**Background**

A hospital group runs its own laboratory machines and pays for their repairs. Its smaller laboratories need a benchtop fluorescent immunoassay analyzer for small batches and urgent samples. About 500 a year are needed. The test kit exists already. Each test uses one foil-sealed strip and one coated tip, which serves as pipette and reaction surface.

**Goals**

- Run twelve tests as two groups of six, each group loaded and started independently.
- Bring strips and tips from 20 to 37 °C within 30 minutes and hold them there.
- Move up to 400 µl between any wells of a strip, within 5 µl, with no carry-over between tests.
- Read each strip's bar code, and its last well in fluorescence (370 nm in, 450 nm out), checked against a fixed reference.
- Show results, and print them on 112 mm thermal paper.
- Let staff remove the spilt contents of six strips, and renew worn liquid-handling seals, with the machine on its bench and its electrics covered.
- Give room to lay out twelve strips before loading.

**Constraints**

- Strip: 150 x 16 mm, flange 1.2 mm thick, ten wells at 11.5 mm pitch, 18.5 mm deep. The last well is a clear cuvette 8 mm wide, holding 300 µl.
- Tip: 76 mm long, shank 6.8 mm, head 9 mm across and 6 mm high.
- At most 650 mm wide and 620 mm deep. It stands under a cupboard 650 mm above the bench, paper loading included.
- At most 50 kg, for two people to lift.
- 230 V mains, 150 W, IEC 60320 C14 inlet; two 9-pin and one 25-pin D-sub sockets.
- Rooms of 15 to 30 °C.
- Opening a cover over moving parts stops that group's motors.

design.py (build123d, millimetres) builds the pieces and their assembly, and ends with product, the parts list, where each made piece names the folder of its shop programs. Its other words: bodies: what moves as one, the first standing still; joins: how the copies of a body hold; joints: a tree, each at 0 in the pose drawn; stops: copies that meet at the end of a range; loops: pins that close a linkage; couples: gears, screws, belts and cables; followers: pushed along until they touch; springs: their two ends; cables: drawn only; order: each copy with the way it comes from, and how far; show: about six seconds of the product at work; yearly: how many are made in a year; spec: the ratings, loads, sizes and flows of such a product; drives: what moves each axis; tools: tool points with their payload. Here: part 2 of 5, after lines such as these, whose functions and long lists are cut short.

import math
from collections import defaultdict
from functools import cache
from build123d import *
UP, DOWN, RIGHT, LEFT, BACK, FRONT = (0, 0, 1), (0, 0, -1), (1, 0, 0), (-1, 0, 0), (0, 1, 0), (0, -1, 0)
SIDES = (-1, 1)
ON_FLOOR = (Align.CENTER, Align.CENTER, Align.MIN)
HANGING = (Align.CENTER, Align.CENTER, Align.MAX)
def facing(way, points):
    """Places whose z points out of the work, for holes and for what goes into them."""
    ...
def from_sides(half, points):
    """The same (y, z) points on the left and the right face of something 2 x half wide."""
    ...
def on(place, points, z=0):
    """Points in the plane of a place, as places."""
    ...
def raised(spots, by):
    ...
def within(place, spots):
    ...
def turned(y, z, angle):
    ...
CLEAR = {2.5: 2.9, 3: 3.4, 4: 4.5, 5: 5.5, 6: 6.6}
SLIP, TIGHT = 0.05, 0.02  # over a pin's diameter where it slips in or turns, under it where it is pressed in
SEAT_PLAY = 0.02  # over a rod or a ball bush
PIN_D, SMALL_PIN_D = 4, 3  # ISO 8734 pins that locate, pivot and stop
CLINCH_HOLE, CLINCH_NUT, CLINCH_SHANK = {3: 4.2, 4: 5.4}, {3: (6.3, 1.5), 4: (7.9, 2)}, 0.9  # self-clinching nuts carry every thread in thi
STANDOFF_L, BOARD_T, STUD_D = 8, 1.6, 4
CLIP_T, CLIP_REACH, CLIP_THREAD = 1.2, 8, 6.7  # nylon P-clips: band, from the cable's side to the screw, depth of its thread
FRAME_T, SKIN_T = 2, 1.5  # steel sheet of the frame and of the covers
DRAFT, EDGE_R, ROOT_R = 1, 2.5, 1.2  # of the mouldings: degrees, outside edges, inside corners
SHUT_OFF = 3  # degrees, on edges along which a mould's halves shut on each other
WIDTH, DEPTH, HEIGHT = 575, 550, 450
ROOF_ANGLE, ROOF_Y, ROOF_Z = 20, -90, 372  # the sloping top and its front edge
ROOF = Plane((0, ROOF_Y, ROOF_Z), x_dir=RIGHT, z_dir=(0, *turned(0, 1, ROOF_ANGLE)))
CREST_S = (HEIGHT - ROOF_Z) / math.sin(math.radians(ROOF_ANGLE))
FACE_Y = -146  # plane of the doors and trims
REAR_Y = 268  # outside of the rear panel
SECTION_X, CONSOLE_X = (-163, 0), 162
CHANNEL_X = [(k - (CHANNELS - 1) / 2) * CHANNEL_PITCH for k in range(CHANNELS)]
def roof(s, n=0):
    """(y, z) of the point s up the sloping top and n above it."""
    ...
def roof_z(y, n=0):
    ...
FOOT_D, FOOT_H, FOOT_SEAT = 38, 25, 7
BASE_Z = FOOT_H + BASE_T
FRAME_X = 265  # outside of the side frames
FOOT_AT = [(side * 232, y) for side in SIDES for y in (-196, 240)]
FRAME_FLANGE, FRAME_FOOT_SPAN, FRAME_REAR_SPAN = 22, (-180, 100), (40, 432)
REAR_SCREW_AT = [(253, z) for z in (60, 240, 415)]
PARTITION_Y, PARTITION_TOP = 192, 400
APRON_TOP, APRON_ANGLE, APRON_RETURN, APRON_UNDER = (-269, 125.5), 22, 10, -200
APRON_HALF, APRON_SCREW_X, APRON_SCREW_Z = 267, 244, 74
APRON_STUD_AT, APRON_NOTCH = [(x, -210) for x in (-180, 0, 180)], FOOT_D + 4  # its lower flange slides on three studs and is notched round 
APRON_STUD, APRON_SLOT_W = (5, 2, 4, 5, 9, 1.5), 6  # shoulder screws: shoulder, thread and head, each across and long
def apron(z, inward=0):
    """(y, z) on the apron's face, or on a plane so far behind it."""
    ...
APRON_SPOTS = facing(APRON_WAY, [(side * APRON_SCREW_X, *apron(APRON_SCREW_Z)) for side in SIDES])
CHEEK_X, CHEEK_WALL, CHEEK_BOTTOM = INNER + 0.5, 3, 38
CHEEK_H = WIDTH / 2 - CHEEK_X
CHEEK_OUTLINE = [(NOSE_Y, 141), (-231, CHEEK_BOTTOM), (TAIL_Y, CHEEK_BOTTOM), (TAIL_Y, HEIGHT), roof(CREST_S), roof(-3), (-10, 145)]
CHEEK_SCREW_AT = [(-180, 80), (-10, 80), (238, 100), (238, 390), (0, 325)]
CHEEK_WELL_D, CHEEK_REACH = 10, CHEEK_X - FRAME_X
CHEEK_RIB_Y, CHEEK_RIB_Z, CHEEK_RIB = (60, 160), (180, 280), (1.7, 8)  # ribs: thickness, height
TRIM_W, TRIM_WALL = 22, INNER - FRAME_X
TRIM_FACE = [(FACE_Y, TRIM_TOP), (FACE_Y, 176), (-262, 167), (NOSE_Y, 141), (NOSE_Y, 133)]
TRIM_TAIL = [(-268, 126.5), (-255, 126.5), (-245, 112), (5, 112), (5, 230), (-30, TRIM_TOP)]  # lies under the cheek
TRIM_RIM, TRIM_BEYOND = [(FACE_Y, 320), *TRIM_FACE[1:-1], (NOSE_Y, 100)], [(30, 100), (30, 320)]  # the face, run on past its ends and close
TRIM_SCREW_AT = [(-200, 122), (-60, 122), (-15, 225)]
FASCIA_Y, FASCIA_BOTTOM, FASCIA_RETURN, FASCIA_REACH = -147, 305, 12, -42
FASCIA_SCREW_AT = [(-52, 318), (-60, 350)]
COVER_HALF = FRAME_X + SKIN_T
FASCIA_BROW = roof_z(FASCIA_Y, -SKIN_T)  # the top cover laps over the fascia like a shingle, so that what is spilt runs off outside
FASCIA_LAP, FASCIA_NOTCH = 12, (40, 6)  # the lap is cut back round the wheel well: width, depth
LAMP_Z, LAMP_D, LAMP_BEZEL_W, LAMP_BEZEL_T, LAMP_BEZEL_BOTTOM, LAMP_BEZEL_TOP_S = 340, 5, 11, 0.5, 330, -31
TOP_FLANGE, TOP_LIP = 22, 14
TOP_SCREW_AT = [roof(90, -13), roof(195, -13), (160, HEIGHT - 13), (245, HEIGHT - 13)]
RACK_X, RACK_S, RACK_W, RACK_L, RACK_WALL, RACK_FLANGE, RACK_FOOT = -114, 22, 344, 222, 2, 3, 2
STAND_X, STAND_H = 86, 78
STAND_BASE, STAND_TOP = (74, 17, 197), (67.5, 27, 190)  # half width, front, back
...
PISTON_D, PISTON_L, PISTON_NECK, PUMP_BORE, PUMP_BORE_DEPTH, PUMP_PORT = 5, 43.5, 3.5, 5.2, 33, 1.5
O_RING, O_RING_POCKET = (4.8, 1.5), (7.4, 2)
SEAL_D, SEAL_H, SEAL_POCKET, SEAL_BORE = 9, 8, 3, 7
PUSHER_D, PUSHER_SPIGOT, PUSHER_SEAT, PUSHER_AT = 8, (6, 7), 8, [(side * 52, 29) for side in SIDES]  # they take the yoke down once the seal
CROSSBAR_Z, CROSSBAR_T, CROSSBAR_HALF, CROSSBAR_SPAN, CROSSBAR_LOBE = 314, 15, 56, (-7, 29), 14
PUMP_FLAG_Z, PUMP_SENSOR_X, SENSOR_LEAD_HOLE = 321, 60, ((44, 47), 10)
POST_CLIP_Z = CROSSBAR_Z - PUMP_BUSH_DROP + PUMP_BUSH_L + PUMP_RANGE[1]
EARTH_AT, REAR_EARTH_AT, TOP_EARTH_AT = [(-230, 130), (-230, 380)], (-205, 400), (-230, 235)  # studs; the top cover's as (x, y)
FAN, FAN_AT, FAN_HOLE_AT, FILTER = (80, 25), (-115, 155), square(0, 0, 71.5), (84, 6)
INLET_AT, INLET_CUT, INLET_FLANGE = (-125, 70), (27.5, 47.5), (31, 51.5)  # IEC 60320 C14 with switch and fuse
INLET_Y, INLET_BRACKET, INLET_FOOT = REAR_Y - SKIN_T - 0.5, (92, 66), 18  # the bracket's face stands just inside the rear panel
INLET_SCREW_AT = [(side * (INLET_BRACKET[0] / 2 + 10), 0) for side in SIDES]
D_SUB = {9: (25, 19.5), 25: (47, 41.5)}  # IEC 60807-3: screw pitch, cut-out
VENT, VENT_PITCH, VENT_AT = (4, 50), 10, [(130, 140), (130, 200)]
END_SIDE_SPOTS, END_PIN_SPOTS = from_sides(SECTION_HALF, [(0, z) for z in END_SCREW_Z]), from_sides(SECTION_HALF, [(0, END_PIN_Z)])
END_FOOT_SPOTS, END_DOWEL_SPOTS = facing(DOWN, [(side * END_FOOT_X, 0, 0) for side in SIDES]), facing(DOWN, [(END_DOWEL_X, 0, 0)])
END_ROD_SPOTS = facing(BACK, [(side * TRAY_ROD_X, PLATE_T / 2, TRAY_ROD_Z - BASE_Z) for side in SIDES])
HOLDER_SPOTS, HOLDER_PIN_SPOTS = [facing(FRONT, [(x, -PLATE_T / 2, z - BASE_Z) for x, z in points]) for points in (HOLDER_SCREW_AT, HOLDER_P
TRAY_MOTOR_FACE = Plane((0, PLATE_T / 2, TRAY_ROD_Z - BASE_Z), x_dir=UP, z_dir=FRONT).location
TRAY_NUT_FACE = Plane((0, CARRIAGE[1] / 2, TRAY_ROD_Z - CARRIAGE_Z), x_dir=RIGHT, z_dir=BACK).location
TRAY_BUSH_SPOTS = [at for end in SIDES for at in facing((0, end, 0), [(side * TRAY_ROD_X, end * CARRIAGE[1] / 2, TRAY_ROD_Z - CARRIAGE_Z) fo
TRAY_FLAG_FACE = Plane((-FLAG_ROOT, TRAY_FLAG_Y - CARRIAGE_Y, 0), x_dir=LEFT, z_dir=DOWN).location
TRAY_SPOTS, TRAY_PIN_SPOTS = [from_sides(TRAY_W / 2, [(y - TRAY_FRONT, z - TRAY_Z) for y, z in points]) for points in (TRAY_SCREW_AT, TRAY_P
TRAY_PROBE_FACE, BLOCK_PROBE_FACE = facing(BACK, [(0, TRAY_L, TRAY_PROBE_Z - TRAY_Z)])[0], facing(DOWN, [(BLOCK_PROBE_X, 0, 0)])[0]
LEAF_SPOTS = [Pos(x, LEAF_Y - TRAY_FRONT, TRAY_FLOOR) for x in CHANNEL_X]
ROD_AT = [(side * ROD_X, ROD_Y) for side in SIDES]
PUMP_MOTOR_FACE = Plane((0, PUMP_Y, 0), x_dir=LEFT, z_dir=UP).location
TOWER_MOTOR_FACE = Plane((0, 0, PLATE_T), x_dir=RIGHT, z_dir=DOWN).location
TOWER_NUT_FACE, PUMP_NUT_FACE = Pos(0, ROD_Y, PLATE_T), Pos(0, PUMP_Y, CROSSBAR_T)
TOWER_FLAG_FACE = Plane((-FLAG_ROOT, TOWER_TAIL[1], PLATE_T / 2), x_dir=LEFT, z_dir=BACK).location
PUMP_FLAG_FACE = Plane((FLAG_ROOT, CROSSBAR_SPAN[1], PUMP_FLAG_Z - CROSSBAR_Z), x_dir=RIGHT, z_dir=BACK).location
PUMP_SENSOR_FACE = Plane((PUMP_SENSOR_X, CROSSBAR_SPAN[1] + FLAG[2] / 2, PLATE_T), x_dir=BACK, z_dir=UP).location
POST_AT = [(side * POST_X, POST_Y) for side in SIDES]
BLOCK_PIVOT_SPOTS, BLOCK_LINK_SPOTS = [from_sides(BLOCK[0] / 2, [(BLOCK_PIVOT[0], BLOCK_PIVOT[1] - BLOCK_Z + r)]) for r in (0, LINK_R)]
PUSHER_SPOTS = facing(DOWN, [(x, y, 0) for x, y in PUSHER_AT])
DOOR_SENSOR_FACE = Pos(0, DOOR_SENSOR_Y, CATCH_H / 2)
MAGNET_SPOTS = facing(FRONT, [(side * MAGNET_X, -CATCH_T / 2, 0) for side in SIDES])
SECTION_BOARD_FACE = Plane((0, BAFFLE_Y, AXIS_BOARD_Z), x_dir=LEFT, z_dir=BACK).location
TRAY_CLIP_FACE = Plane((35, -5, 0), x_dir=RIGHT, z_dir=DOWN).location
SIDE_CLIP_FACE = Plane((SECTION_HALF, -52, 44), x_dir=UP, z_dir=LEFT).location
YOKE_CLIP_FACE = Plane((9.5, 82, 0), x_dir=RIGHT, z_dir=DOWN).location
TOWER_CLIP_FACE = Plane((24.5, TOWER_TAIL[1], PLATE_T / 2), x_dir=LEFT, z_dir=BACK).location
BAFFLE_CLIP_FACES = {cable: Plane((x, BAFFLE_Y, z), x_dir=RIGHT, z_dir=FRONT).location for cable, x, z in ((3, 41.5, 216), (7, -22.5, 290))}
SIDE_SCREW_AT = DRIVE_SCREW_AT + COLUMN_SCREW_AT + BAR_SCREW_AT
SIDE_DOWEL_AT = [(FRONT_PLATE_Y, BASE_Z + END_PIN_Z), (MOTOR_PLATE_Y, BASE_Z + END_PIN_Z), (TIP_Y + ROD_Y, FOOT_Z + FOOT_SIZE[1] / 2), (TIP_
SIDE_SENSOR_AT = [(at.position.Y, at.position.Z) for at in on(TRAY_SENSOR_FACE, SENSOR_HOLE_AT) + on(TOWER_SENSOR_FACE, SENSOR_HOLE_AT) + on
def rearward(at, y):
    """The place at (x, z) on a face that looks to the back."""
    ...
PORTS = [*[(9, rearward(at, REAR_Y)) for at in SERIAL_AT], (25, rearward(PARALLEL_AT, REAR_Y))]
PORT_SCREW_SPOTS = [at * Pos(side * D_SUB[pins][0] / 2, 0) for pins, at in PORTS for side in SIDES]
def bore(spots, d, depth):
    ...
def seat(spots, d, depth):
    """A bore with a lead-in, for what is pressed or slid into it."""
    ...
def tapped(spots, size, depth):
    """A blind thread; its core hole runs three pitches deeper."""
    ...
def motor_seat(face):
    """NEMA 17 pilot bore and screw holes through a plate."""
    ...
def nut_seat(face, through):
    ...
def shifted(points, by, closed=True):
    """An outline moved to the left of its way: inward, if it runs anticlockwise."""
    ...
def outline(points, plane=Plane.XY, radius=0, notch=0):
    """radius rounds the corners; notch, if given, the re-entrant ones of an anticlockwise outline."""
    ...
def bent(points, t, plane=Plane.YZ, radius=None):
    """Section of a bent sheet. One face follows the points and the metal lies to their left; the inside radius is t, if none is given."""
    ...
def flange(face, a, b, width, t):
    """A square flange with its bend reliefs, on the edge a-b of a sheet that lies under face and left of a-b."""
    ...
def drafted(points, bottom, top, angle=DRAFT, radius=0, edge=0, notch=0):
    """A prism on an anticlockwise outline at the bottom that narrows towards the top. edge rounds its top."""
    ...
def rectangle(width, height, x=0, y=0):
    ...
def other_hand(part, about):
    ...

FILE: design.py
def make_inlet_bracket():
    """Holds the mains inlet on the partition, so that no mains wire goes to a cover. Origin: between its feet."""
    (width, height), depth = INLET_BRACKET, INLET_Y - PARTITION_Y - FRAME_T
    leg = [(width / 2 + INLET_FOOT, SKIN_T), (width / 2, SKIN_T), (width / 2, depth)]
    with BuildPart() as bracket:
        extrude(bent(leg + [(-x, z) for x, z in leg[::-1]], SKIN_T, Plane.XZ), amount=height / 2, both=True)
        extrude(outline(rectangle(*INLET_CUT), Plane.XY.offset(depth), 1), amount=-SKIN_T, mode=Mode.SUBTRACT)
        bore(on(Plane.XY, INLET_SCREW_AT, SKIN_T), CLEAR[4], SKIN_T)
    return bracket.part


def make_rear_panel():
    """Origin: on its outer face; the sketch's x runs to the left."""
    face, low, high = Plane((0, 0, 0), x_dir=LEFT, z_dir=BACK), BASE_Z + 1, HEIGHT - 4
    across = lambda points: [(-x, z) for x, z in points]
    with BuildPart() as panel:
        with BuildSketch(face):
            Polygon((-FRAME_X, low), (FRAME_X, low), (FRAME_X, high), (-FRAME_X, high), align=None)
            with Locations(*across([INLET_AT])):
                RectangleRounded(INLET_FLANGE[0] + 3, INLET_FLANGE[1] + 3, 3, mode=Mode.SUBTRACT)
            with Locations(*across(VENT_AT)), GridLocations(VENT_PITCH, 0, 15, 1):
                SlotOverall(VENT[1], VENT[0], rotation=90, mode=Mode.SUBTRACT)
            for k in range(-4, 5):  # fan grille
                with Locations((-FAN_AT[0] + 8 * k, FAN_AT[1])):
                    SlotOverall(round(2 * math.sqrt(37**2 - (8 * k) ** 2)), 5, rotation=90, mode=Mode.SUBTRACT)
            for pins, at in PORTS:
                with Locations((-at.position.X, at.position.Z)):
                    RectangleRounded(D_SUB[pins][1], 11, 2, mode=Mode.SUBTRACT)
        extrude(amount=-SKIN_T)
        reach = FRAME_X - FRAME_FLANGE - 6
        flange(face, (-reach, low), (reach, low), 12, SKIN_T)
        flange(face, (reach, high), (-reach, high), 12, SKIN_T)
        bore(on(face, [(side * x, z) for x, z in REAR_SCREW_AT for side in SIDES]) + on(rearward(FAN_AT, 0), FAN_HOLE_AT), CLEAR[4], SKIN_T)
        bore(within(Pos(0, -REAR_Y, 0), PORT_SCREW_SPOTS), 3.2, SKIN_T)
        bore([rearward(REAR_EARTH_AT, 0)], STUD_D, SKIN_T)
    return panel.part


# Covers
def make_apron():
    """With its two front screws out, it is drawn off forward and lays the drip pans free."""
    bottom = FOOT_H - SKIN_T
    with BuildPart() as sheet:
        extrude(bent([(APRON_TOP[0] + APRON_RETURN, APRON_TOP[1]), APRON_TOP, apron(bottom), (APRON_UNDER, bottom)], SKIN_T), amount=APRON_HALF, both=True)
        bore(APRON_SPOTS, CLEAR[3], SKIN_T)
        with BuildSketch(Plane.XY.offset(bottom)):
            with Locations(*[(x, APRON_UNDER) for x, _ in APRON_STUD_AT]):
                SlotCenterToCenter(2 * (APRON_UNDER - APRON_STUD_AT[0][1] + 1), APRON_SLOT_W, rotation=90)
                RegularPolygon(APRON_SLOT_W, 4)  # lead-in
        extrude(amount=SKIN_T, mode=Mode.SUBTRACT)
        bore(facing(DOWN, [(x, y, bottom) for x, y in FOOT_AT if y < 0]), APRON_NOTCH, SKIN_T)
    return sheet.part


def make_fascia():
    """Its slope lies on the horns of the four side plates and carries the top cover's front edge."""
    low, high, under = FASCIA_BOTTOM + 5, FASCIA_BROW - 5, -2 * SKIN_T - 0.5
    wing = [(FASCIA_Y + 3, low), (FASCIA_Y + 8, low), (FASCIA_Y + 13, FASCIA_BOTTOM), (FASCIA_REACH, FASCIA_BOTTOM), (FASCIA_REACH, roof_z(FASCIA_REACH, under)),
            (FASCIA_Y + 8, roof_z(FASCIA_Y + 8, under)), (FASCIA_Y + 6, high), (FASCIA_Y + 3, high)]
    with BuildPart() as fascia:
        extrude(bent([roof(FASCIA_LAP, -SKIN_T), (FASCIA_Y, FASCIA_BROW), (FASCIA_Y, FASCIA_BOTTOM), (FASCIA_Y + FASCIA_RETURN, FASCIA_BOTTOM)], SKIN_T), amount=COVER_HALF, both=True)
        extrude(outline(rectangle(2 * FASCIA_NOTCH[0], 2 * FASCIA_NOTCH[1], COVER_HALF, FASCIA_LAP), ROOF, 3), amount=-2 * SKIN_T, mode=Mode.SUBTRACT)
        for side in SIDES:  # the wings reach back under the cheeks
            with Locations((side * COVER_HALF, FASCIA_Y, FASCIA_BOTTOM)):
                Box(5 * SKIN_T, 3 * FASCIA_RETURN, 10, mode=Mode.SUBTRACT)
            flange(Plane.XZ.offset(-FASCIA_Y), *[(side * COVER_HALF, z) for z in (low, high)[::side]], 4, SKIN_T)
            extrude(outline(wing, Plane.YZ.offset(side * COVER_HALF)), amount=-side * SKIN_T)
        bore(from_sides(COVER_HALF, FASCIA_SCREW_AT), CLEAR[4], SKIN_T)
        bore(facing(FRONT, [(x, FASCIA_Y, LAMP_Z) for x in SECTION_X]), LAMP_D + 0.1, SKIN_T)
    return fascia.part


def make_lamp_bezel():
    """Lies over the fascia's brow. Origin: the lamp's middle, on the fascia."""
    path = [(y - FASCIA_Y, z - LAMP_Z) for y, z in [(FASCIA_Y, LAMP_BEZEL_BOTTOM), (FASCIA_Y, FASCIA_BROW), roof(LAMP_BEZEL_TOP_S, -SKIN_T)]]
    with BuildPart() as bezel:
        extrude(bent(path, LAMP_BEZEL_T, radius=1.5), amount=LAMP_BEZEL_W / 2, both=True)
        bore(facing(BACK, [(0, 0, 0)]), LAMP_D + 0.1, LAMP_BEZEL_T)
    return bezel.part


def make_top_cover():
    back, crest, flat = REAR_Y + SKIN_T, roof(CREST_S)[0], Plane.XY.offset(HEIGHT)
    with BuildPart() as cover:
        extrude(bent([(back, HEIGHT - TOP_LIP), (back, HEIGHT), roof(CREST_S), roof(0)], SKIN_T), amount=COVER_HALF, both=True)
        for side in SIDES:  # flanges under the cheeks
            flange(ROOF, *[(side * COVER_HALF, s) for s in (62, CREST_S - 10)[::side]], TOP_FLANGE, SKIN_T)
            flange(flat, *[(side * COVER_HALF, y) for y in (crest + 10, back - 10)[::side]], TOP_FLANGE, SKIN_T)
        with BuildSketch(ROOF):
            with Locations((PRINTER_X, sum(LID_OPENING_S) / 2)):
                RectangleRounded(LID_W + 2, LID_OPENING_S[1] - LID_OPENING_S[0], 0.8)
            with Locations(WELL_AT):
                RectangleRounded(*WELL_SIZE, 3)
        extrude(amount=-SKIN_T, mode=Mode.SUBTRACT)
        bore(from_sides(COVER_HALF, TOP_SCREW_AT), CLEAR[4], SKIN_T)
        bore(on(flat, [TOP_EARTH_AT]) + on(ROOF, RACK_STUD_AT), STUD_D, SKIN_T)
    return cover.part


def cheek_room():
    return drafted(shifted(CHEEK_OUTLINE, CHEEK_WALL), 0, CHEEK_H - CHEEK_WALL, radius=2, edge=ROOT_R, notch=CHEEK_WALL + 1)


def cheek_wells():
    """Screw wells, open to the outside."""
    with BuildPart() as wells:
        with Locations(*CHEEK_SCREW_AT):
            Cone(CHEEK_WELL_D / 2, CHEEK_WELL_D / 2 + 0.5, CHEEK_H, align=ON_FLOOR)
    return wells.part


def make_right_cheek():
    """Lies on its rim; the sketch's x and y are the analyzer's y and z."""
    inside, (rib_t, rib_h) = CHEEK_H - CHEEK_WALL, CHEEK_RIB
    ribs = [rectangle(rib_t, 350, y, 225) for y in CHEEK_RIB_Y] + [rectangle(250, rib_t, 130, z) for z in CHEEK_RIB_Z]
    with BuildPart() as cheek:
        add(drafted(CHEEK_OUTLINE, 0, CHEEK_H, radius=3.5, edge=EDGE_R, notch=1))
        add(cheek_room(), mode=Mode.SUBTRACT)
        for rib in ribs:
            add(drafted(rib, inside, inside - rib_h))
        with Locations(*[(y, z, -CHEEK_REACH) for y, z in CHEEK_SCREW_AT]):
            Cone(CHEEK_WELL_D / 2 + 2, CHEEK_WELL_D / 2 + 2.5, inside + CHEEK_REACH, align=ON_FLOOR)
        add(cheek_wells(), mode=Mode.SUBTRACT)
        bore(on(Plane.XY, CHEEK_SCREW_AT), CLEAR[4], CHEEK_REACH)
    return cheek.part


def make_left_cheek():
    return other_hand(make_right_cheek(), Plane.XY)


def trim_body():
    """Its face has the usual draft; the hidden edges and the ends of the rim lean more."""
    with BuildPart() as body:
        for points, angle, mode in ((TRIM_FACE + TRIM_TAIL, SHUT_OFF, Mode.ADD), (TRIM_RIM + TRIM_BEYOND, DRAFT, Mode.INTERSECT)):
            add(drafted(shifted(points, -TRIM_W * math.tan(math.radians(angle))), -TRIM_W, 0, angle), mode=mode)
    return body.part


def make_right_trim():
    """Origin: on its outer face; the sketch's x and y are the analyzer's y and z."""
    rim = shifted(TRIM_RIM, TRIM_WALL - TRIM_W * math.tan(math.radians(DRAFT)), closed=False)
    with BuildPart() as trim:
        add(trim_body())
        add(drafted(rim + TRIM_BEYOND, -TRIM_W, -TRIM_WALL, radius=2, edge=ROOT_R, notch=4), mode=Mode.SUBTRACT)
        bore(on(Plane.XY, TRIM_SCREW_AT), CLEAR[4], TRIM_WALL)
    return trim.part


def make_left_trim():
    return other_hand(make_right_trim(), Plane.XY)


def make_tip_door():
    """Origin: on its pivot."""
    face = [(y - DOOR_PIVOT[0], z - DOOR_PIVOT[1]) for y, z in DOOR_FACE]
    front, high = face[1][0], face[1][1] - 4
    with BuildPart() as door:
        extrude(bent(face, DOOR_T), amount=DOOR_W / 2, both=True)
        for side in SIDES:
            with Locations((side * DOOR_W / 2, front, DOOR_LIP_Z)):  # the lower lip is narrower than the door
                Box(5 * DOOR_T, 30, 20, align=HANGING, mode=Mode.SUBTRACT)
            flange(Plane.XZ.offset(-front), *[(side * DOOR_W / 2, z) for z in (DOOR_FLANGE_Z, high)[::side]], DOOR_FLANGE, DOOR_T)
    return door.part


FORK_BUSH_SPOTS = from_sides(FORK_HALF, [(0, 0)])


def make_door_fork():
    """Spot-welded inside the door. Its legs carry the door's pivots; their slots tilt the tip block with the door,
    let it go down when the door is shut, and then lock the door. Origin: on the pivot."""
    web, (low, high) = FACE_Y + DOOR_T - DOOR_PIVOT[0], FORK_SPAN_Z
    front, slot_end = web + 2 * SKIN_T + 0.5, BLOCK_PIVOT_H + LINK_R - TIP_DIP - 1
    with BuildPart() as fork:
        path = [(-FORK_HALF, 0), (-FORK_HALF, web), (FORK_HALF, web), (FORK_HALF, 0)]
        extrude(bent(path, SKIN_T, Plane.XY.offset(FORK_WEB_Z)), amount=high - FORK_WEB_Z)
        for side in SIDES:
            with BuildSketch(Plane.YZ.offset(side * FORK_HALF)) as leg:
                Polygon((front, low), (FORK_BACK, low), (FORK_BACK, high), (front, high), align=None)
                fillet([v for v in leg.vertices() if v.Y < 0 or v.X > 0], 2)
                with Locations((FORK_SLOT_Y, high)):
                    SlotCenterToCenter(2 * (high - slot_end), FORK_SLOT_W, rotation=90, mode=Mode.SUBTRACT)
                    RegularPolygon(FORK_SLOT_W / 2 + 1, 4, mode=Mode.SUBTRACT)  # lead-in
            extrude(amount=-side * SKIN_T)
        bore(FORK_BUSH_SPOTS, DOOR_BUSH[1], SKIN_T)
    return fork.part


def make_sill():
    """Origin: on its top face."""
    with BuildPart() as sill:
        path = [(SILL_HALF, -SILL_TAB), (SILL_HALF, 0), (-SILL_HALF, 0), (-SILL_HALF, -SILL_TAB)]
        extrude(bent(path, SKIN_T, Plane.XZ.offset(-SILL_SPAN[1])), amount=SILL_SPAN[1] - SILL_SPAN[0], dir=FRONT)
        bore(from_sides(SILL_HALF, [(y, z - SILL_Z) for y, z in SILL_SCREW_AT]), CLINCH_HOLE[3], SKIN_T)
    return sill.part


def hood_body(wall=0, below=0, behind=0):
    """The tray cover's outside, or with wall its inside, about the pivot; it may run on below and behind."""
    face = [(y - HOOD_PIVOT[0], z - HOOD_PIVOT[1]) for y, z in HOOD_FACE]
    (y0, z0), (y1, z1) = face[-2:]
    face = shifted([(face[0][0] + behind, face[0][1]), *face[1:-1], (y1 - below * (y1 - y0) / (z1 - z0), z1 - below)], wall, closed=False)
    top, bottom, half = HOOD_TOP - HOOD_PIVOT[1], z1 - below - 1, HOOD_W / 2 - wall
    flare, heel = (top - bottom) * math.tan(math.radians(DRAFT)), (face[0][1] - face[-1][1]) * math.tan(math.radians(SHUT_OFF))
    with BuildPart() as body:
        with BuildSketch(Plane.YZ) as section:
            Polygon(*face, (face[0][0] + heel, face[-1][1]), align=None)
            fillet(section.vertices().sort_by_distance((*face[1], 0))[0], HOOD_SHOULDER_R - wall)
        extrude(amount=HOOD_W, both=True)
        extrude(outline([(-half, top), (-half - flare, bottom), (half + flare, bottom), (half, top)], Plane.XZ), amount=DEPTH, both=True, mode=Mode.INTERSECT)
        flanks = [edge for side in (0, -1) for edge in body.faces().sort_by(Axis.X)[side].edges()]
        fillet([edge for edge in flanks if edge.center().Y < face[0][0] - 1 and edge.center().Z > face[-1][1] + 1], ROOT_R if wall else EDGE_R)
    return body.part


def hood_blank():
    skirt = [(y - HOOD_PIVOT[0], z - HOOD_PIVOT[1]) for y, z in HOOD_SKIRT]
    with BuildPart() as hood:
        add(hood_body())
        add(hood_body(HOOD_WALL, 5, 5), mode=Mode.SUBTRACT)
        extrude(outline([*skirt, (skirt[-1][0], skirt[0][1])], Plane.YZ), amount=HOOD_W, both=True, mode=Mode.SUBTRACT)
    return hood.part


HOOD_PIN_SPOTS = from_sides(HOOD_W / 2 + 0.5, [(0, 0)])


def make_tray_cover():
    """Origin: on its pivot."""
    with BuildPart() as hood:
        add(hood_blank())
        bore(HOOD_PIN_SPOTS, HOOD_PIN_D + 0.2, 2 * HOOD_WALL)
    return hood.part


def cover_pivot_profile():
    """Origin: the end that seats on the side plate. It is tapped M3 right through."""
    r, (head, thick) = HOOD_PIN_D / 2, HOOD_PIN_HEAD
    return [(3 / 2, 0), (r - 0.2, 0), (r, 0.5), (r, HOOD_PIN_L), (head / 2, HOOD_PIN_L), (head / 2, HOOD_PIN_L + thick), (3 / 2, HOOD_PIN_L + thick)]


def make_cover_pivot():
    return turned_from(cover_pivot_profile())


def rack_wedge(wall=0):
    """One stand before it is grooved, or with wall the room inside it."""
    levels = [(0, STAND_BASE), (STAND_H - wall, STAND_TOP)]
    with BuildPart() as wedge:
        loft([outline(shifted(rectangle(2 * half, back - front, 0, (front + back) / 2), wall), Plane.XY.offset(z), 4 - wall) for z, (half, front, back) in levels], ruled=True)
        fillet(wedge.edges().group_by(Axis.Z)[-1], 3 - wall)
    return wedge.part


def rack_groove(wall=0):
    """One groove, or with wall the trough that holds it."""
    edge = [(GROOVE[0][0] + 0.14, 1), *GROOVE[1:]]
    points = shifted([(-x, z) for x, z in edge] + edge[::-1], -wall, closed=False)
    with BuildPart() as groove:
        with BuildSketch(Plane.XZ.shift_origin((0, 0, STAND_H))) as section:
            Polygon(*points, align=None)
            for k, radius in enumerate((GROOVE_BLEND + wall, GROOVE_BLEND - wall, GROOVE_R + wall), 1):
                fillet([section.vertices().sort_by_distance((*point, 0))[0] for point in (points[k], points[-1 - k])], radius)
        extrude(amount=-RACK_L)
        split(bisect_by=Plane((0, GROOVE_END + wall, STAND_H), z_dir=(0, -1, 0.1)))
        fillet(groove.faces().sort_by(Axis.Y)[-1].edges().sort_by(Axis.Z)[:-1], RACK_ROOT_R + wall)
    return groove.part


def rack_rooms():
    """The hollows under both stands."""
    with BuildPart() as room:
        add(rack_wedge(RACK_WALL))
        with Locations(*[(x, 0) for x in CHANNEL_X]):
            add(rack_groove(RACK_WALL), mode=Mode.SUBTRACT)
        fillet(room.edges(Select.NEW), RACK_RIDGE_R)
    with BuildPart() as rooms:
        with Locations(*[(side * STAND_X, 0) for side in SIDES]):
            add(room.part)
    return rooms.part


def make_rack():
    """Two wedge stands that hold strips level on the sloping top. Origin: under the flange's front edge."""
    run, rise = turned(RACK_L, 0, ROOF_ANGLE)
    high = RACK_FLANGE / math.cos(math.radians(ROOF_ANGLE))
    with BuildPart() as rack:
        with Locations(*[(side * STAND_X, 0) for side in SIDES]):
            add(rack_wedge())
        split(bisect_by=Plane((0, 0, 0), z_dir=ROOF.z_dir))
        extrude(outline([(0, 0), (run, rise), (run, rise + high), (0, high)], Plane.YZ), amount=RACK_W / 2, both=True)
        fillet([edge for face in rack.faces() for foot in face.inner_wires() for edge in foot.edges()], RACK_ROOT_R)
        with Locations(*[(side * STAND_X + x, 0) for side in SIDES for x in CHANNEL_X]):
            add(rack_groove(), mode=Mode.SUBTRACT)
        add(rack_rooms(), mode=Mode.SUBTRACT)
    return rack.part


def make_rack_cover():
    """Lies on its rim and two ribs."""
    width, length, height = RACK_COVER
    with BuildPart() as cover:
        add(drafted(rectangle(width, length), 0, height, 5, 4, EDGE_R))
        add(drafted(rectangle(width - 2 * RACK_WALL, length - 2 * RACK_WALL), 0, height - RACK_WALL, 5, 2, ROOT_R), mode=Mode.SUBTRACT)
        for side in SIDES:
            add(drafted(rectangle(RACK_TAB[0], RACK_WALL, side * RACK_TAB_X, (RACK_WALL - length) / 2), 0, -RACK_TAB[1], 5))
            add(drafted(rectangle(width - RACK_WALL, RACK_RIB_T, 0, side * RACK_RIB_Y), height - RACK_WALL, 0))
    return cover.part


# Console
def key_shapes(gap=0, plane=Plane.XY):
    with BuildSketch(plane) as keys:
        with Locations(*ROUND_KEY_AT):
            Circle(KEY_D / 2 + gap)
        with Locations(*SOFT_KEY_AT):
            Circle(SOFT_KEY_D / 2 + gap)
        with Locations(*SQUARE_KEY_AT):
            RectangleRounded(KEY_D + 2 * gap, KEY_D + 2 * gap, 1 + gap)
        with Locations(ENTER_KEY_AT):
            SlotCenterToCenter(KEY_PITCH, KEY_D + 2 * gap, rotation=90)
        arrow = outline(shifted(ARROW, -gap), radius=0.6)
        with Locations(ARROWS_AT), PolarLocations(0, 4):
            add(arrow)
    return keys.sketch


def console_body(wall=0, depth=CONSOLE_DEPTH):
    """The console's outside, or with wall its inside, run on to a depth behind the face."""
    foot = turned(CONSOLE_FOOT[0] - CONSOLE.origin.Y, CONSOLE_FOOT[1] - CONSOLE.origin.Z, -CONSOLE_ANGLE)
    brow = turned(1, 0, -CONSOLE_ANGLE)
    path = [(CONSOLE_L - brow[0] * depth / brow[1], -depth), (CONSOLE_L, 0), (0, 0), (-foot[0] * depth / foot[1], -depth)]
    half, flare = CONSOLE_W / 2 - wall, depth * math.tan(math.radians(DRAFT))
    with BuildPart() as body:
        extrude(outline(shifted(path, wall, closed=False), Plane.YZ), amount=CONSOLE_W, both=True)
        extrude(outline([(-half, 0), (-half - flare, -depth), (half + flare, -depth), (half, 0)], Plane.XZ), amount=DEPTH, both=True, mode=Mode.INTERSECT)
        if wall:
            fillet(body.edges().filter_by_position(Axis.Z, 1 - depth, 0), ROOT_R)
    return body.part


def console_room():
    """The corner over the apron and before the sections, to which the console is cut."""
    corner = [(CONSOLE_BACK_Y, CONSOLE_FOOT[1]), (CONSOLE_BACK_Y, HEIGHT), (-DEPTH, HEIGHT), (-DEPTH, CONSOLE_FOOT[1])]
    with BuildPart() as room:
        extrude(outline([turned(y - CONSOLE.origin.Y, z - CONSOLE.origin.Z, -CONSOLE_ANGLE) for y, z in corner], Plane.YZ), amount=CONSOLE_W, both=True)
    return room.part


def console_openings():
    inner = [size - 2 * WINDOW_BEVEL for size in WINDOW]
    with BuildPart() as openings:
        loft([outline(rectangle(*size, *WINDOW_AT), Plane.XY.offset(n), 1) for size, n in ((WINDOW, 0), (inner, 0.8 - CONSOLE_WALL), (inner, -CONSOLE_WALL))], ruled=True)
        extrude(key_shapes(KEY_GAP), amount=-CONSOLE_WALL)
        with Locations(*CONSOLE_POST_AT):
            Cone(POST_CORE[0] / 2 - 0.2, POST_CORE[0] / 2, POST_CORE[1], align=HANGING)
    return openings.part


def make_console():
    """Origin: the middle of the face's lower edge."""
    bosses = [(KEY_BOSS_AT, KEY_BOSS_H, BOSS), (DISPLAY_BOSS_AT, DISPLAY_BOSS_H, BOSS), (CONSOLE_POST_AT, -CONSOLE_PLATE_N - CONSOLE_WALL, POST)]
    with BuildPart() as shell:
        add(console_body())
        add(console_body(CONSOLE_WALL), mode=Mode.SUBTRACT)
        add(console_room(), mode=Mode.INTERSECT)
        for points, height, (outside, pilot) in bosses:
            lean = height * math.tan(math.radians(0.6))
            with Locations(*on(Plane.XY, points, -CONSOLE_WALL - height)):
                Cone(outside / 2, outside / 2 + lean, height, align=ON_FLOOR)
                Cone(pilot / 2, pilot / 2 - lean, height + 1.5, align=ON_FLOOR, mode=Mode.SUBTRACT)
        add(console_openings(), mode=Mode.SUBTRACT)
    return shell.part


def make_overlay():
    with BuildPart() as overlay:
        with BuildSketch():
            with Locations((0, CONSOLE_L / 2)):
                RectangleRounded(CONSOLE_W - 1, CONSOLE_L - 2, 1.5)
            with Locations(WINDOW_AT):
                RectangleRounded(WINDOW[0] + 1, WINDOW[1] + 1, 1, mode=Mode.SUBTRACT)
        extrude(amount=OVERLAY_T)
        extrude(key_shapes(KEY_GAP), amount=OVERLAY_T, mode=Mode.SUBTRACT)
    return overlay.part


def make_keymat():
    """24 keys on one thin web; each is pressed 0.65 to click its switch, which returns it. Origin: on the key board."""
    web = Plane.XY.offset(MAT_LIFT)
    with BuildPart() as mat:
        extrude(outline(KEY_BOARD_OUTLINE, web, 2), amount=MAT_T)
        extrude(key_shapes(plane=web), amount=KEY_BOSS_H + CONSOLE_WALL + KEY_PROUD - MAT_LIFT)
        with Locations(*KEY_BOSS_AT):
            Cylinder(MAT_SLEEVE[1] / 2, KEY_BOSS_H, align=ON_FLOOR)
            Hole(MAT_SLEEVE[0] / 2)
    return mat.part


CONSOLE_POST_SPOTS = [Pos(-CONSOLE_X, 0, 0) * at * Rot(180, 0, 0) for at in on(CONSOLE, CONSOLE_POST_AT, CONSOLE_PLATE_N - FRAME_T)]
CONSOLE_CABLE_AT = (0, 95)

def make_console_plate():
    """Carries the console on four posts."""
    path = [console(s, CONSOLE_PLATE_N) for s in CONSOLE_PLATE_S[::-1]] + [(CONSOLE_LEG_Y, BASE_Z), (CONSOLE_LEG_Y + CONSOLE_FOOT_L, BASE_Z)]
    with BuildPart() as plate:
        extrude(bent(path, FRAME_T), amount=CONSOLE_PLATE_W / 2, both=True)
        with BuildSketch(Plane(Pos(-CONSOLE_X, 0, 0) * CONSOLE.offset(CONSOLE_PLATE_N).location)):
            with Locations(CONSOLE_CABLE_AT):
                RectangleRounded(80, 120, 10)
        extrude(amount=-FRAME_T, mode=Mode.SUBTRACT)
        bore(CONSOLE_POST_SPOTS, CLEAR[4], FRAME_T)
        bore(facing(DOWN, [(x, y, BASE_Z) for x, y in CONSOLE_FOOT_AT[0]]), CLINCH_HOLE[4], FRAME_T)
    return plate.part


def make_console_strut():
    """Props the console plate's upper end."""
    path = [console(s, CONSOLE_PLATE_N - FRAME_T) for s in (CONSOLE_PLATE_S[1], CONSOLE_STRUT_S)] + [(CONSOLE_STRUT_Y, BASE_Z), (CONSOLE_STRUT_Y + CONSOLE_FOOT_L, BASE_Z)]
    with BuildPart() as strut:
        extrude(bent(path, FRAME_T), amount=CONSOLE_PLATE_W / 2, both=True)
        extrude(outline(rectangle(80, 190, 0, 150), Plane.XZ.offset(-CONSOLE_STRUT_Y), 10), amount=-FRAME_T, mode=Mode.SUBTRACT)
        bore(raised(CONSOLE_POST_SPOTS[2:], FRAME_T), CLEAR[4], FRAME_T)
        bore(facing(DOWN, [(x, y, BASE_Z) for x, y in CONSOLE_FOOT_AT[1]]), CLINCH_HOLE[4], FRAME_T)
    return strut.part


# Printer; its pieces are drawn square to the sloping top
CRADLE_SPACER_SPOTS = facing(RIGHT, [(CRADLE_HALF, s, n) for s, n in CRADLE_SCREW_AT])
CRADLE_PROP_SPOTS = facing(LEFT, [(-CRADLE_HALF, s, n) for s, n in PROP_SCREW_AT])


def make_printer_cradle():
    """Stands between the right side frame and its post."""
    floor, (front, back), step = Plane((0, 0, CRADLE_N), x_dir=LEFT, z_dir=DOWN), CRADLE_S, LID_CREASE_S + 2
    ear = [(LID_PIVOT[0] + s, LID_PIVOT[1] + n) for s, n in [(-1, -15), (-1, -12), (4.3, -2), (4.5, 2), (2, 4.5), (-19, 4.5)]]  # the lid's heel swings round it
    wall = [(front, CRADLE_N + 3), (back, CRADLE_N + 3), (back, ear[0][1]), *ear, (back - 30, -SKIN_T), (step, -SKIN_T), (step - 16, -24), (front, -24)]
    with BuildPart() as cradle:
        extrude(outline(rectangle(2 * CRADLE_HALF, back - front, 0, (front + back) / 2), floor), amount=-SKIN_T)
        for side in SIDES:
            flange(floor, *[(side * CRADLE_HALF, s) for s in CRADLE_S[::side]], 4, SKIN_T)
            extrude(outline(wall, Plane.YZ.offset(side * CRADLE_HALF)), amount=-side * SKIN_T)
        bore(from_sides(CRADLE_HALF, [LID_PIVOT]) + CRADLE_SPACER_SPOTS + CRADLE_PROP_SPOTS, CLINCH_HOLE[3], SKIN_T)
        bore(facing(DOWN, [(x - PRINTER_X, s, CRADLE_N) for x, s in PRINTER_SCREW_AT]), CLEAR[3], SKIN_T)
    return cradle.part


def make_printer_post():
    """Stands on the base and carries the cradle's left wall. Origin: on its outer face."""
    (front, back), ((s0, n), (s1, _)), face = PROP_SPAN, PROP_SCREW_AT, Plane.ZY
    neck = roof(s0, n)[1] - 35
    shape = [(front, BASE_Z), (back, BASE_Z), (back, neck), roof(s1 + 9, n - 9), roof(s1 + 9, n + 9), roof(s0 - 9, n + 9), roof(s0 - 9, n - 9), (front, neck)]
    with BuildPart() as post:
        extrude(outline(shape, Plane.YZ, 3), amount=FRAME_T)
        flange(face, (BASE_Z, back), (BASE_Z, front), PROP_FOOT_L + FRAME_T, FRAME_T)
        bore(facing(LEFT, [(0, *roof(*at)) for at in PROP_SCREW_AT]), CLEAR[3], FRAME_T)
        bore(facing(DOWN, [(x - PROP_X + FRAME_T, y, BASE_Z) for x, y in PROP_FOOT_AT]), CLINCH_HOLE[4], FRAME_T)
    return post.part


def make_printer_lid():
    with BuildPart() as lid:
        extrude(bent([(LID_S[1], 0), (LID_CREASE_S, 0), (LID_S[0], -LID_DROP)], SKIN_T), amount=LID_W / 2, both=True)
        for side in SIDES:
            flange(Plane.XY, *[(side * LID_W / 2, s) for s in (LID_S[1] - 26, LID_S[1] - 2)[::side]], LID_FLANGE, SKIN_T)
        bore(from_sides(LID_W / 2, [LID_PIVOT]), LID_PIVOT_HOLE, SKIN_T)
        extrude(outline(rectangle(LID_NOTCH_W, 2 * (LID_NOTCH_S - LID_S[0]), PAPER_X - PRINTER_X, LID_S[0]), radius=8), amount=-2 * LID_DROP, mode=Mode.SUBTRACT)
    return lid.part


def well_room():
    return drafted(rectangle(*WELL_SIZE), 0, WELL_WALL - WELL_DEPTH, 3, 3, WELL_ROOT_R)


def make_wheel_well():
    """Cup round the paper wheel. Origin: the middle of its rim, under the top cover."""
    width, length = WELL_SIZE
    with BuildPart() as well:
        extrude(outline(rectangle(width + 10, length + 10), radius=4), amount=-WELL_WALL)
        add(drafted(rectangle(width + 2 * WELL_WALL, length + 2 * WELL_WALL), 0, -WELL_DEPTH, 3, 3 + WELL_WALL, WELL_ROOT_R + WELL_WALL))
        fillet([edge for face in well.faces() for root in face.inner_wires() for edge in root.edges()], WELL_ROOT_R)
        add(well_room(), mode=Mode.SUBTRACT)
        extrude(outline(rectangle(WHEEL_W + 2, WHEEL_D - 2, WHEEL_X - WELL_AT[0], WHEEL_AT[0] - WELL_AT[1]), radius=1), amount=-WELL_DEPTH, mode=Mode.SUBTRACT)
    return well.part


# Section frame
def side_plate_blank():
    with BuildPart() as plate:
        with BuildSketch():
            add(outline(SIDE_OUTLINE, radius=3.5))
            for middle, size in SIDE_WINDOWS:
                with Locations(middle):
                    RectangleRounded(*size, 10, mode=Mode.SUBTRACT)
            for middle, size in (HOOD_LEAD_HOLE, (TRAY_PIN_AT[1], DRIVER_HOLE)):
                with Locations(middle):
                    Circle(size / 2, mode=Mode.SUBTRACT)
        extrude(amount=SIDE_T)
    return plate.part


SIDE_PIN_AT = [*SIDE_DOWEL_AT, DOOR_STOP]


def make_side_plate():
    """One piece for both sides; the sketch's x and y are the analyzer's y and z."""
    top = Plane.XY.offset(SIDE_T)
    with BuildPart() as plate:
        add(side_plate_blank())
        bore(on(top, SIDE_SCREW_AT), CLEAR[4], SIDE_T)
        bore(on(top, [*BAFFLE_SCREW_AT, HOOD_PIVOT]), CLEAR[3], SIDE_T)
        seat(on(top, [*SIDE_PIN_AT, DOOR_PIVOT]) + facing(DOWN, [(*DOOR_PIVOT, 0)]), PIN_D - TIGHT, SIDE_T)
        bore(on(top, [*SILL_SCREW_AT, *SIDE_SENSOR_AT]), 3, SIDE_T)
        bore(on(top, [tuple(SIDE_CLIP_FACE.position)[1:]]), 4, SIDE_T)
    return plate.part


def rod_set_spots(height):
    return facing(UP, [(side * TRAY_ROD_X, 0, height) for side in SIDES])


def end_plate(height):
    """Holds one end of the tray's rods and stands on the base. Origin: the middle of its foot."""
    with BuildPart() as plate:
        Box(2 * SECTION_HALF, PLATE_T, height, align=ON_FLOOR)
        seat(END_ROD_SPOTS, TRAY_ROD_D + SEAT_PLAY, PLATE_T)
        bore(rod_set_spots(height), 4, height - (TRAY_ROD_Z - BASE_Z))
        tapped(END_SIDE_SPOTS, 4, 10)
        seat(END_PIN_SPOTS + END_DOWEL_SPOTS, PIN_D + SLIP, 8)
        tapped(END_FOOT_SPOTS, 5, 8)
    return plate.part


def make_front_plate():
    with BuildPart() as plate:
        add(end_plate(FRONT_PLATE_H))
        bore(HOLDER_SPOTS, 3, PLATE_T)
    return plate.part


def make_motor_plate():
    with BuildPart() as plate:
        add(end_plate(MOTOR_PLATE_H))
        motor_seat(TRAY_MOTOR_FACE)
        seat(HOLDER_PIN_SPOTS, PIN_D - TIGHT, PLATE_T)
    return plate.part


def bridge_set_spots(width, height):
    return facing(BACK, [(side * ROD_X, width / 2, height / 2) for side in SIDES])


def bridge(width, height, screw_y, front):
    """Holds one end of the tower's rods between the side plates. Origin: under the middle between the rods."""
    with BuildPart() as bar:
        extrude(outline(rectangle(2 * SECTION_HALF, width / 2 - front, 0, (front + width / 2) / 2)), amount=height)
        seat(facing(UP, [(side * ROD_X, 0, height) for side in SIDES]), ROD_D + SEAT_PLAY, height)
        bore(bridge_set_spots(width, height), 4, width / 2)
        tapped(from_sides(SECTION_HALF, [(side * screw_y, height / 2) for side in SIDES]), 4, 10)
        seat(from_sides(SECTION_HALF, [(0, height / 2)]), PIN_D + SLIP, 8)
    return bar.part


def make_tower_foot():
    with BuildPart() as foot:
        add(bridge(*FOOT_SIZE, FOOT_SCREW_Y, FOOT_FRONT - ROD_Y))
        springs = facing(UP, [(side * SPRING_X, SPRING_Y - ROD_Y, FOOT_SIZE[1]) for side in SIDES])
        bore(springs, SPRING_D + 0.5, SPRING_SEAT)
        bore(springs, YOKE_BOLT[2], FOOT_SIZE[1])
        rings = facing(UP, [(side * ROD_X, 0, FOOT_SIZE[1]) for side in SIDES])
        bore(rings, SPRING_D + 0.5, OVERRUN)
        seat(raised(rings, -OVERRUN), ROD_D + SEAT_PLAY, FOOT_SIZE[1])
    return foot.part


def make_tower_head():
    with BuildPart() as head:
        add(bridge(HEAD_W, PLATE_T, HEAD_SCREW_Y, -HEAD_W / 2))
        motor_seat(TOWER_MOTOR_FACE)
    return head.part


def make_catch_bar():
    """The door shuts on it. Origin: its middle."""
    with BuildPart() as bar:
        Box(2 * SECTION_HALF, CATCH_T, CATCH_H)
        bore(MAGNET_SPOTS, MAGNET[0] + 0.1, MAGNET[1])
        tapped(from_sides(SECTION_HALF, CATCH_SCREW_AT), 4, 10)
        tapped(on(DOOR_SENSOR_FACE, DOOR_SENSOR_HOLE_AT), 3, 6)
    return bar.part


def make_light_baffle():
    """With the tower's foot it shuts the daylight of an open door off from the scanner. It carries the section's board. Origin: on its front face."""
    near, (low, high) = Pos(0, -BAFFLE_Y, 0), BAFFLE_SPAN
    with BuildPart() as baffle:
        extrude(bent([(-BAFFLE_LIP, low), (SKIN_T, low), (SKIN_T, high)], SKIN_T), amount=SECTION_HALF, both=True)
        for side in SIDES:
            flange(Plane.XZ, *[(side * SECTION_HALF, z) for z in (low + 10, high)[::side]], BAFFLE_FLANGE, SKIN_T)
        bore(within(near, from_sides(SECTION_HALF, BAFFLE_SCREW_AT)), CLINCH_HOLE[3], SKIN_T)
        bore(within(near, BAFFLE_CLIP_FACES.values()), CLINCH_HOLE[4], SKIN_T)
        bore(on(near * SECTION_BOARD_FACE, AXIS_BOARD_HOLE_AT, SKIN_T), CLINCH_HOLE[3], SKIN_T)
        bore(on(Plane.XZ, BAFFLE_GROMMET_AT), 20, SKIN_T)
    return baffle.part


def pan_body(wall=0, over=0):
    """The drip pan's outside, or with wall its inside; it may run on over the rim."""
    inset = wall - over * math.tan(math.radians(PAN_DRAFT))
    rim = shifted(PAN_EDGE + [(-x, y) for x, y in PAN_EDGE[::-1]], inset)
    return drafted(rim, PAN_H + over, wall, PAN_DRAFT, PAN_R[0] - inset, PAN_R[1] + PAN_WALL - wall, PAN_R[0] + inset)


def make_drip_pan():
    """A drawer under the tray's whole way and under the tips, over the rods and the screw; it holds 180 ml.
    The apron shuts it in. With the apron off it slides out level on its rails, wherever the tray stands. Origin: under its floor."""
    with BuildPart() as pan:
        add(pan_body())
        add(pan_body(PAN_WALL), mode=Mode.SUBTRACT)
    return pan.part


def make_pan_holder():
    """The drip pan's runway, from behind the apron over the front plate to the motor plate's pins. Its front walls stand between the tray covers."""
    top, floor = Plane.XY.offset(PAN_Z), Plane((0, 0, HOLDER_Z), x_dir=LEFT, z_dir=DOWN)
    (front, back), (tab_half, tab_drop), tab_y = HOLDER_SPAN, HOLDER_TAB, FRONT_PLATE_Y - PLATE_T / 2
    wide, narrow, span = HOLDER_HALF - 2.5 * HOLDER_T, RAIL_X[1] - 2.5 * HOLDER_T, (HOLDER_WALL[0][0], HOLDER_WALL[1][0])
    edge = [(wide, front), (wide, tab_y - 2), (narrow, tab_y - 2), (narrow, back - 2), (narrow - 2, back)]
    with BuildPart() as holder:
        extrude(outline(edge + [(-x, y) for x, y in edge[::-1]], top), amount=-HOLDER_T)
        extrude(outline(rectangle(2 * RAIL_X[0], RAIL_SPAN[1] - 6 - tab_y, 0, (RAIL_SPAN[1] - 6 + tab_y) / 2), top, 3), amount=-HOLDER_T, mode=Mode.SUBTRACT)
        flange(top, (tab_half, tab_y), (-tab_half, tab_y), tab_drop, HOLDER_T)
        flange(top, (-wide, front), (wide, front), HOLDER_LIP, HOLDER_T)
        for side in SIDES:
            flange(floor, *[(side * RAIL_X[1], y) for y in RAIL_SPAN[::side]], RAIL_H, HOLDER_T)
            flange(floor, *[(side * HOLDER_HALF, y) for y in span[::side]], 4, HOLDER_T)
            extrude(outline(HOLDER_WALL, Plane.YZ.offset(side * HOLDER_HALF)), amount=-side * HOLDER_T)
        bore(facing(BACK, [(x, tab_y, z) for x, z in HOLDER_SCREW_AT]), CLEAR[3], HOLDER_T)
    return holder.part


def make_flag():
    """Cuts the beam of a home switch. Origin: the middle of its root."""
    with BuildPart() as flag:
        with BuildSketch():
            RectangleRounded(*FLAG[:2], 1, align=(Align.MIN, Align.CENTER))
            with Locations(*FLAG_HOLE_AT):
                Circle(CLEAR[3] / 2, mode=Mode.SUBTRACT)
        extrude(amount=FLAG[2])
    return flag.part


def stop_ring(rod):
    with BuildPart() as ring:
        with BuildSketch():
            Circle(rod / 2 + 5)
            Circle(rod / 2 - 0.15, mode=Mode.SUBTRACT)
        extrude(amount=RING_T)
    return ring.part


def make_tray_stop():
    return stop_ring(TRAY_ROD_D)


def make_stop_ring():
    return stop_ring(ROD_D)


# Tray
def make_tray_carriage():
    """Origin: under its middle."""
    width, length, height = CARRIAGE
    with BuildPart() as carriage:
        with BuildSketch():
            Rectangle(width, length)
            with Locations((0, -CARRIAGE_WEB - 10)):
                RectangleRounded(width - 2 * CARRIAGE_RAIL, length + 20, 10, mode=Mode.SUBTRACT)
        extrude(amount=height)
        bore(TRAY_BUSH_SPOTS[:2], PLAIN_BUSH_D, length)
        seat(TRAY_BUSH_SPOTS, PLAIN_BUSH_D, PLAIN_BUSH_L)
        nut_seat(TRAY_NUT_FACE, CARRIAGE_WEB)
        tapped(facing(UP, [(x, y - CARRIAGE_Y, height) for x, y in SADDLE_SCREW_AT]), 3, 7.5)
        tapped(on(TRAY_FLAG_FACE, FLAG_HOLE_AT), 3, FLAG_THREAD)
        tapped([TRAY_CLIP_FACE], 4, CLIP_THREAD)
    return carriage.part


def make_tray_saddle():
    """Reaches under the drip pan and holds the tray by its sides; the thin stainless legs keep the tray's heat from the carriage.
    The dowel holes are reamed after bending, measured from its underside. Origin: on that underside."""
    half, high, (front, back), (end, ear) = TRAY_W / 2 + SKIN_T, SADDLE_TOP - SADDLE_Z, SADDLE_SPAN, SADDLE_EAR
    in_legs = lambda points: from_sides(half, [(y, z - SADDLE_Z) for y, z in points])
    with BuildPart() as saddle:
        extrude(bent([(-half, high), (-half, 0), (half, 0), (half, high)], SKIN_T, Plane.XZ.offset(-back)), amount=back - end, dir=FRONT)
        extrude(outline([(end - 10, -10), (front, -10), (front, ear - SADDLE_Z), (end - 10, ear - SADDLE_Z)], Plane.YZ, 5), amount=half, both=True, mode=Mode.SUBTRACT)
        bore(on(Plane.XY, SADDLE_SCREW_AT, SKIN_T) + in_legs(TRAY_SCREW_AT), CLEAR[3], SKIN_T)
        bore(in_legs(TRAY_PIN_AT), SMALL_PIN_D + SLIP, SKIN_T)
    return saddle.part


def tray_section():
    """Six channels; the strips' flanges slide under the lips."""
    under_lip = TRAY_H - LIP_T
    edge = [(LIP_GAP / 2, TRAY_H), (LIP_GAP / 2, under_lip), (SLOT_W / 2, under_lip), (SLOT_W / 2, under_lip - SLOT_H), (CHANNEL_W / 2, under_lip - SLOT_H), (CHANNEL_W / 2, TRAY_FLOOR)]
    channel = edge + [(-x, z) for x, z in edge[::-1]]
    return [(-TRAY_W / 2, TRAY_H), (-TRAY_W / 2, 0), (TRAY_W / 2, 0), (TRAY_W / 2, TRAY_H), *[(middle + x, z) for middle in CHANNEL_X[::-1] for x, z in channel]]


def make_tray():
    """Origin: under the middle of its front."""
    with BuildPart() as tray:
        extrude(outline(tray_section(), Plane.XZ), amount=-TRAY_L)
        with BuildSketch(Plane.XZ):  # the slots' flared mouths
            with Locations(*[(x, TRAY_H - LIP_T - SLOT_H / 2) for x in CHANNEL_X]):
                SlotCenterToCenter(SLOT_W - SLOT_H, SLOT_H + 2 * SLOT_FLARE)
        extrude(amount=-SLOT_FLARE - 0.1, taper=45, mode=Mode.SUBTRACT)
        bore(TRAY_SPOTS, 3, TRAY_W / 2 - CHANNEL_X[-1])
        seat(TRAY_PIN_SPOTS, SMALL_PIN_D - TIGHT, TRAY_W / 2 - CHANNEL_X[-1])
        bore([TRAY_PROBE_FACE], PROBE_D + 0.1, PROBE_L + 1)
        bore(LEAF_SPOTS, 2.5, TRAY_FLOOR)
    return tray.part


def make_strip_spring():
    """Lifts a strip against the tray's lips and holds it home. Origin: under its screw."""
    with BuildPart() as leaf:
        extrude(bent(LEAF, LEAF_T, radius=3), amount=LEAF_W / 2, both=True)
        bore([Pos(0, 0, LEAF_T)], CLEAR[2.5], LEAF_T)
    return leaf.part


# Tower, tip block and pump; origins lie under the line of the tips
def ball_bush_seats():
    seat(on(Plane.XY, ROD_AT, PLATE_T), BALL_BUSH_D + SEAT_PLAY, PLATE_T)
    bore([at for rod in on(Plane.XY, ROD_AT, PLATE_T) for at in on(rod, BALL_BUSH_HOLE_AT)], 4, PLATE_T)


def make_tower_plate():
    (front, back), (tail_half, tail), top = TOWER_SPAN, TOWER_TAIL, Plane.XY.offset(PLATE_T)
    edge = [(TOWER_HALF, front), (TOWER_HALF, ROD_Y), (TOWER_HALF - 7, back), (tail_half, tail)]
    with BuildPart() as plate:
        extrude(outline(edge + [(-x, y) for x, y in edge[::-1]]), amount=PLATE_T)
        ball_bush_seats()
        nut_seat(TOWER_NUT_FACE, PLATE_T)
        motor_seat(PUMP_MOTOR_FACE)
        seat(on(top, POST_AT), POST_D, PLATE_T)
        seat(on(top, [(x, 0) for x in CHANNEL_X]), PISTON_D + 0.4, PLATE_T)
        bore(on(top, [(x, 0) for x in PUMP_SCREW_X]), 4, PLATE_T)
        seat(PUSHER_SPOTS, PUSHER_SPIGOT[0], PUSHER_SEAT)
        bore(PUSHER_SPOTS, CLEAR[3], PLATE_T)
        seat(on(top, [(x, 0) for x in PUMP_PIN_X]), SMALL_PIN_D - TIGHT, PLATE_T)
        bore(on(PUMP_SENSOR_FACE, SENSOR_HOLE_AT), 3, PLATE_T)
        tapped(on(TOWER_FLAG_FACE, FLAG_HOLE_AT), 3, FLAG_THREAD)
        tapped([TOWER_CLIP_FACE], 4, CLIP_THREAD)
        bore(on(top, SENSOR_LEAD_HOLE[:1]), SENSOR_LEAD_HOLE[1], PLATE_T)
    return plate.part


def make_yoke_plate():
    front, back = YOKE_SPAN
    with BuildPart() as plate:
        extrude(outline(rectangle(2 * YOKE_HALF, back - front, 0, (front + back) / 2)), amount=PLATE_T)
        ball_bush_seats()
        bore([Pos(0, (front + back) / 2, PLATE_T)], YOKE_WINDOW, PLATE_T)
        tapped(from_sides(YOKE_HALF, ARM_SCREW_AT), 4, 8.5)
        seat(from_sides(YOKE_HALF, ARM_PIN_AT), SMALL_PIN_D - TIGHT, 10.5)
        springs = [(side * SPRING_X, SPRING_Y) for side in SIDES]
        bore(facing(DOWN, [(x, y, 0) for x, y in springs]), SPRING_D + 0.5, SPRING_SEAT)
        bore(on(Plane.XY, springs, PLATE_T), CLEAR[YOKE_BOLT[0]], PLATE_T)
        bore(on(Plane.XY, springs, PLATE_T), YOKE_BOLT[4] + 1, YOKE_Z + PLATE_T - SPRING_Z - YOKE_BOLT[1])
        bore([YOKE_CLIP_FACE], 4, PLATE_T)
    return plate.part


ARM_PIVOT = (BLOCK_PIVOT[0], BLOCK_PIVOT[1] - YOKE_Z)


def make_yoke_arm():
    """The tip block pivots in it; its link pin passes through the curved slot. Pivot and dowel holes are reamed in one jig."""
    with BuildPart() as arm:
        with BuildSketch():
            add(outline(ARM_OUTLINE, radius=3))
            with BuildLine(mode=Mode.PRIVATE) as swing:
                CenterArc(ARM_PIVOT, LINK_R, 88, DOOR_OPEN + 3)
            SlotArc(swing.line.edge(), PIN_D + 0.6, mode=Mode.SUBTRACT)
            with Locations(ARM_PIVOT):
                Circle((PIN_D + SLIP) / 2, mode=Mode.SUBTRACT)
            with Locations(*ARM_PIN_AT):
                Circle((SMALL_PIN_D + SLIP) / 2, mode=Mode.SUBTRACT)
            with Locations(*ARM_SCREW_AT):
                Circle(CLEAR[4] / 2, mode=Mode.SUBTRACT)
        extrude(amount=ARM_T)
    return arm.part


def make_tip_block():
    with BuildPart() as block:
        Box(*BLOCK, align=ON_FLOOR)
        seat(on(Plane.XY, [(x, 0) for x in CHANNEL_X], BLOCK[2]), TIP_HOLE, BLOCK[2])
        seat(BLOCK_PIVOT_SPOTS + BLOCK_LINK_SPOTS, PIN_D - TIGHT, 10.5)
        bore([BLOCK_PROBE_FACE], PROBE_D + 0.1, PROBE_L + 1)
    return block.part


def make_pump_body():
    """Six air cylinders. It is screwed on from below, so that it comes off through the door for new O-rings. Origin: the middle of its top."""
    bores, height = on(Plane.XY, [(x, 0) for x in CHANNEL_X]), PUMP_BODY[2]
    with BuildPart() as body:
        Box(*PUMP_BODY, align=HANGING)
        seat(bores, *O_RING_POCKET)
        bore(bores, PUMP_BORE, PUMP_BORE_DEPTH)
        bore(bores, PUMP_PORT, height)
        seat(facing(DOWN, [(x, 0, -height) for x in CHANNEL_X]), SEAL_D, SEAL_POCKET)
        bore(on(Plane.XY, [(x, 0) for x in PUMP_SCREW_X]), CLEAR[4], height)
        seat(on(Plane.XY, [(x, 0) for x in PUMP_PIN_X]), SMALL_PIN_D + SLIP, 8)
    return body.part


def make_crossbar():
    (front, back), top = CROSSBAR_SPAN, Plane.XY.offset(CROSSBAR_T)
    edge = [(CROSSBAR_HALF, front), (CROSSBAR_HALF, back), (CROSSBAR_LOBE, back), (CROSSBAR_LOBE, PUMP_Y + CROSSBAR_LOBE)]
    with BuildPart() as bar:
        with BuildSketch() as shape:
            Polygon(*edge, *[(-x, y) for x, y in edge[::-1]], align=None)
            fillet([v for v in shape.vertices() if abs(abs(v.X) - CROSSBAR_LOBE) < 0.1], 7)
        extrude(amount=CROSSBAR_T)
        seat(on(top, POST_AT), PUMP_BUSH_D + SEAT_PLAY, CROSSBAR_T)
        bore(on(top, [(x, 0) for x in CHANNEL_X]), PISTON_NECK + 0.3, CROSSBAR_T)
        nut_seat(PUMP_NUT_FACE, CROSSBAR_T)
        tapped(on(PUMP_FLAG_FACE, FLAG_HOLE_AT), 3, FLAG_THREAD)
    return bar.part


def turned_from(profile):
    """A piece turned about z from (radius, z) points."""
    with BuildPart() as part:
        revolve(outline(profile, Plane.XZ), Axis.Z)
    return part.part


PISTON_CLIP, POST_CLIP = (2.3, 6, 0.6), (6, 12, 0.7)  # DIN 6799: groove, outside, thickness


def piston_profile():
    """Origin: the shoulder under the crossbar."""
    r, neck, groove, low, high = PISTON_D / 2, PISTON_NECK / 2, PISTON_CLIP[0] / 2, CROSSBAR_T, CROSSBAR_T + PISTON_CLIP[2] + 0.05
    return [(0, -PISTON_L), (r - 0.5, -PISTON_L), (r, 1.2 - PISTON_L), (r, 0), (neck, 0), (neck, low), (groove, low), (groove, high), (neck, high), (neck, high + 1.5), (neck - 0.3, high + 1.8), (0, high + 1.8)]


def make_piston():
    return turned_from(piston_profile())


def post_profile():
    """Its foot is 0.03 tight in the tower plate, its hardened shank 0.01 under size for the ball bushes."""
    foot, shank, groove, low = POST_D / 2 + 0.015, POST_D / 2 - 0.005, POST_CLIP[0] / 2, POST_CLIP_Z - TOWER_Z
    high = low + POST_CLIP[2] + 0.05
    return [(0, 0), (foot - 0.4, 0), (foot, 1), (foot, PLATE_T), (shank, PLATE_T + 0.5), (shank, low), (groove, low), (groove, high), (shank, high), (shank, POST_L - 0.5), (shank - 0.5, POST_L), (0, POST_L)]


def make_guide_post():
    return turned_from(post_profile())
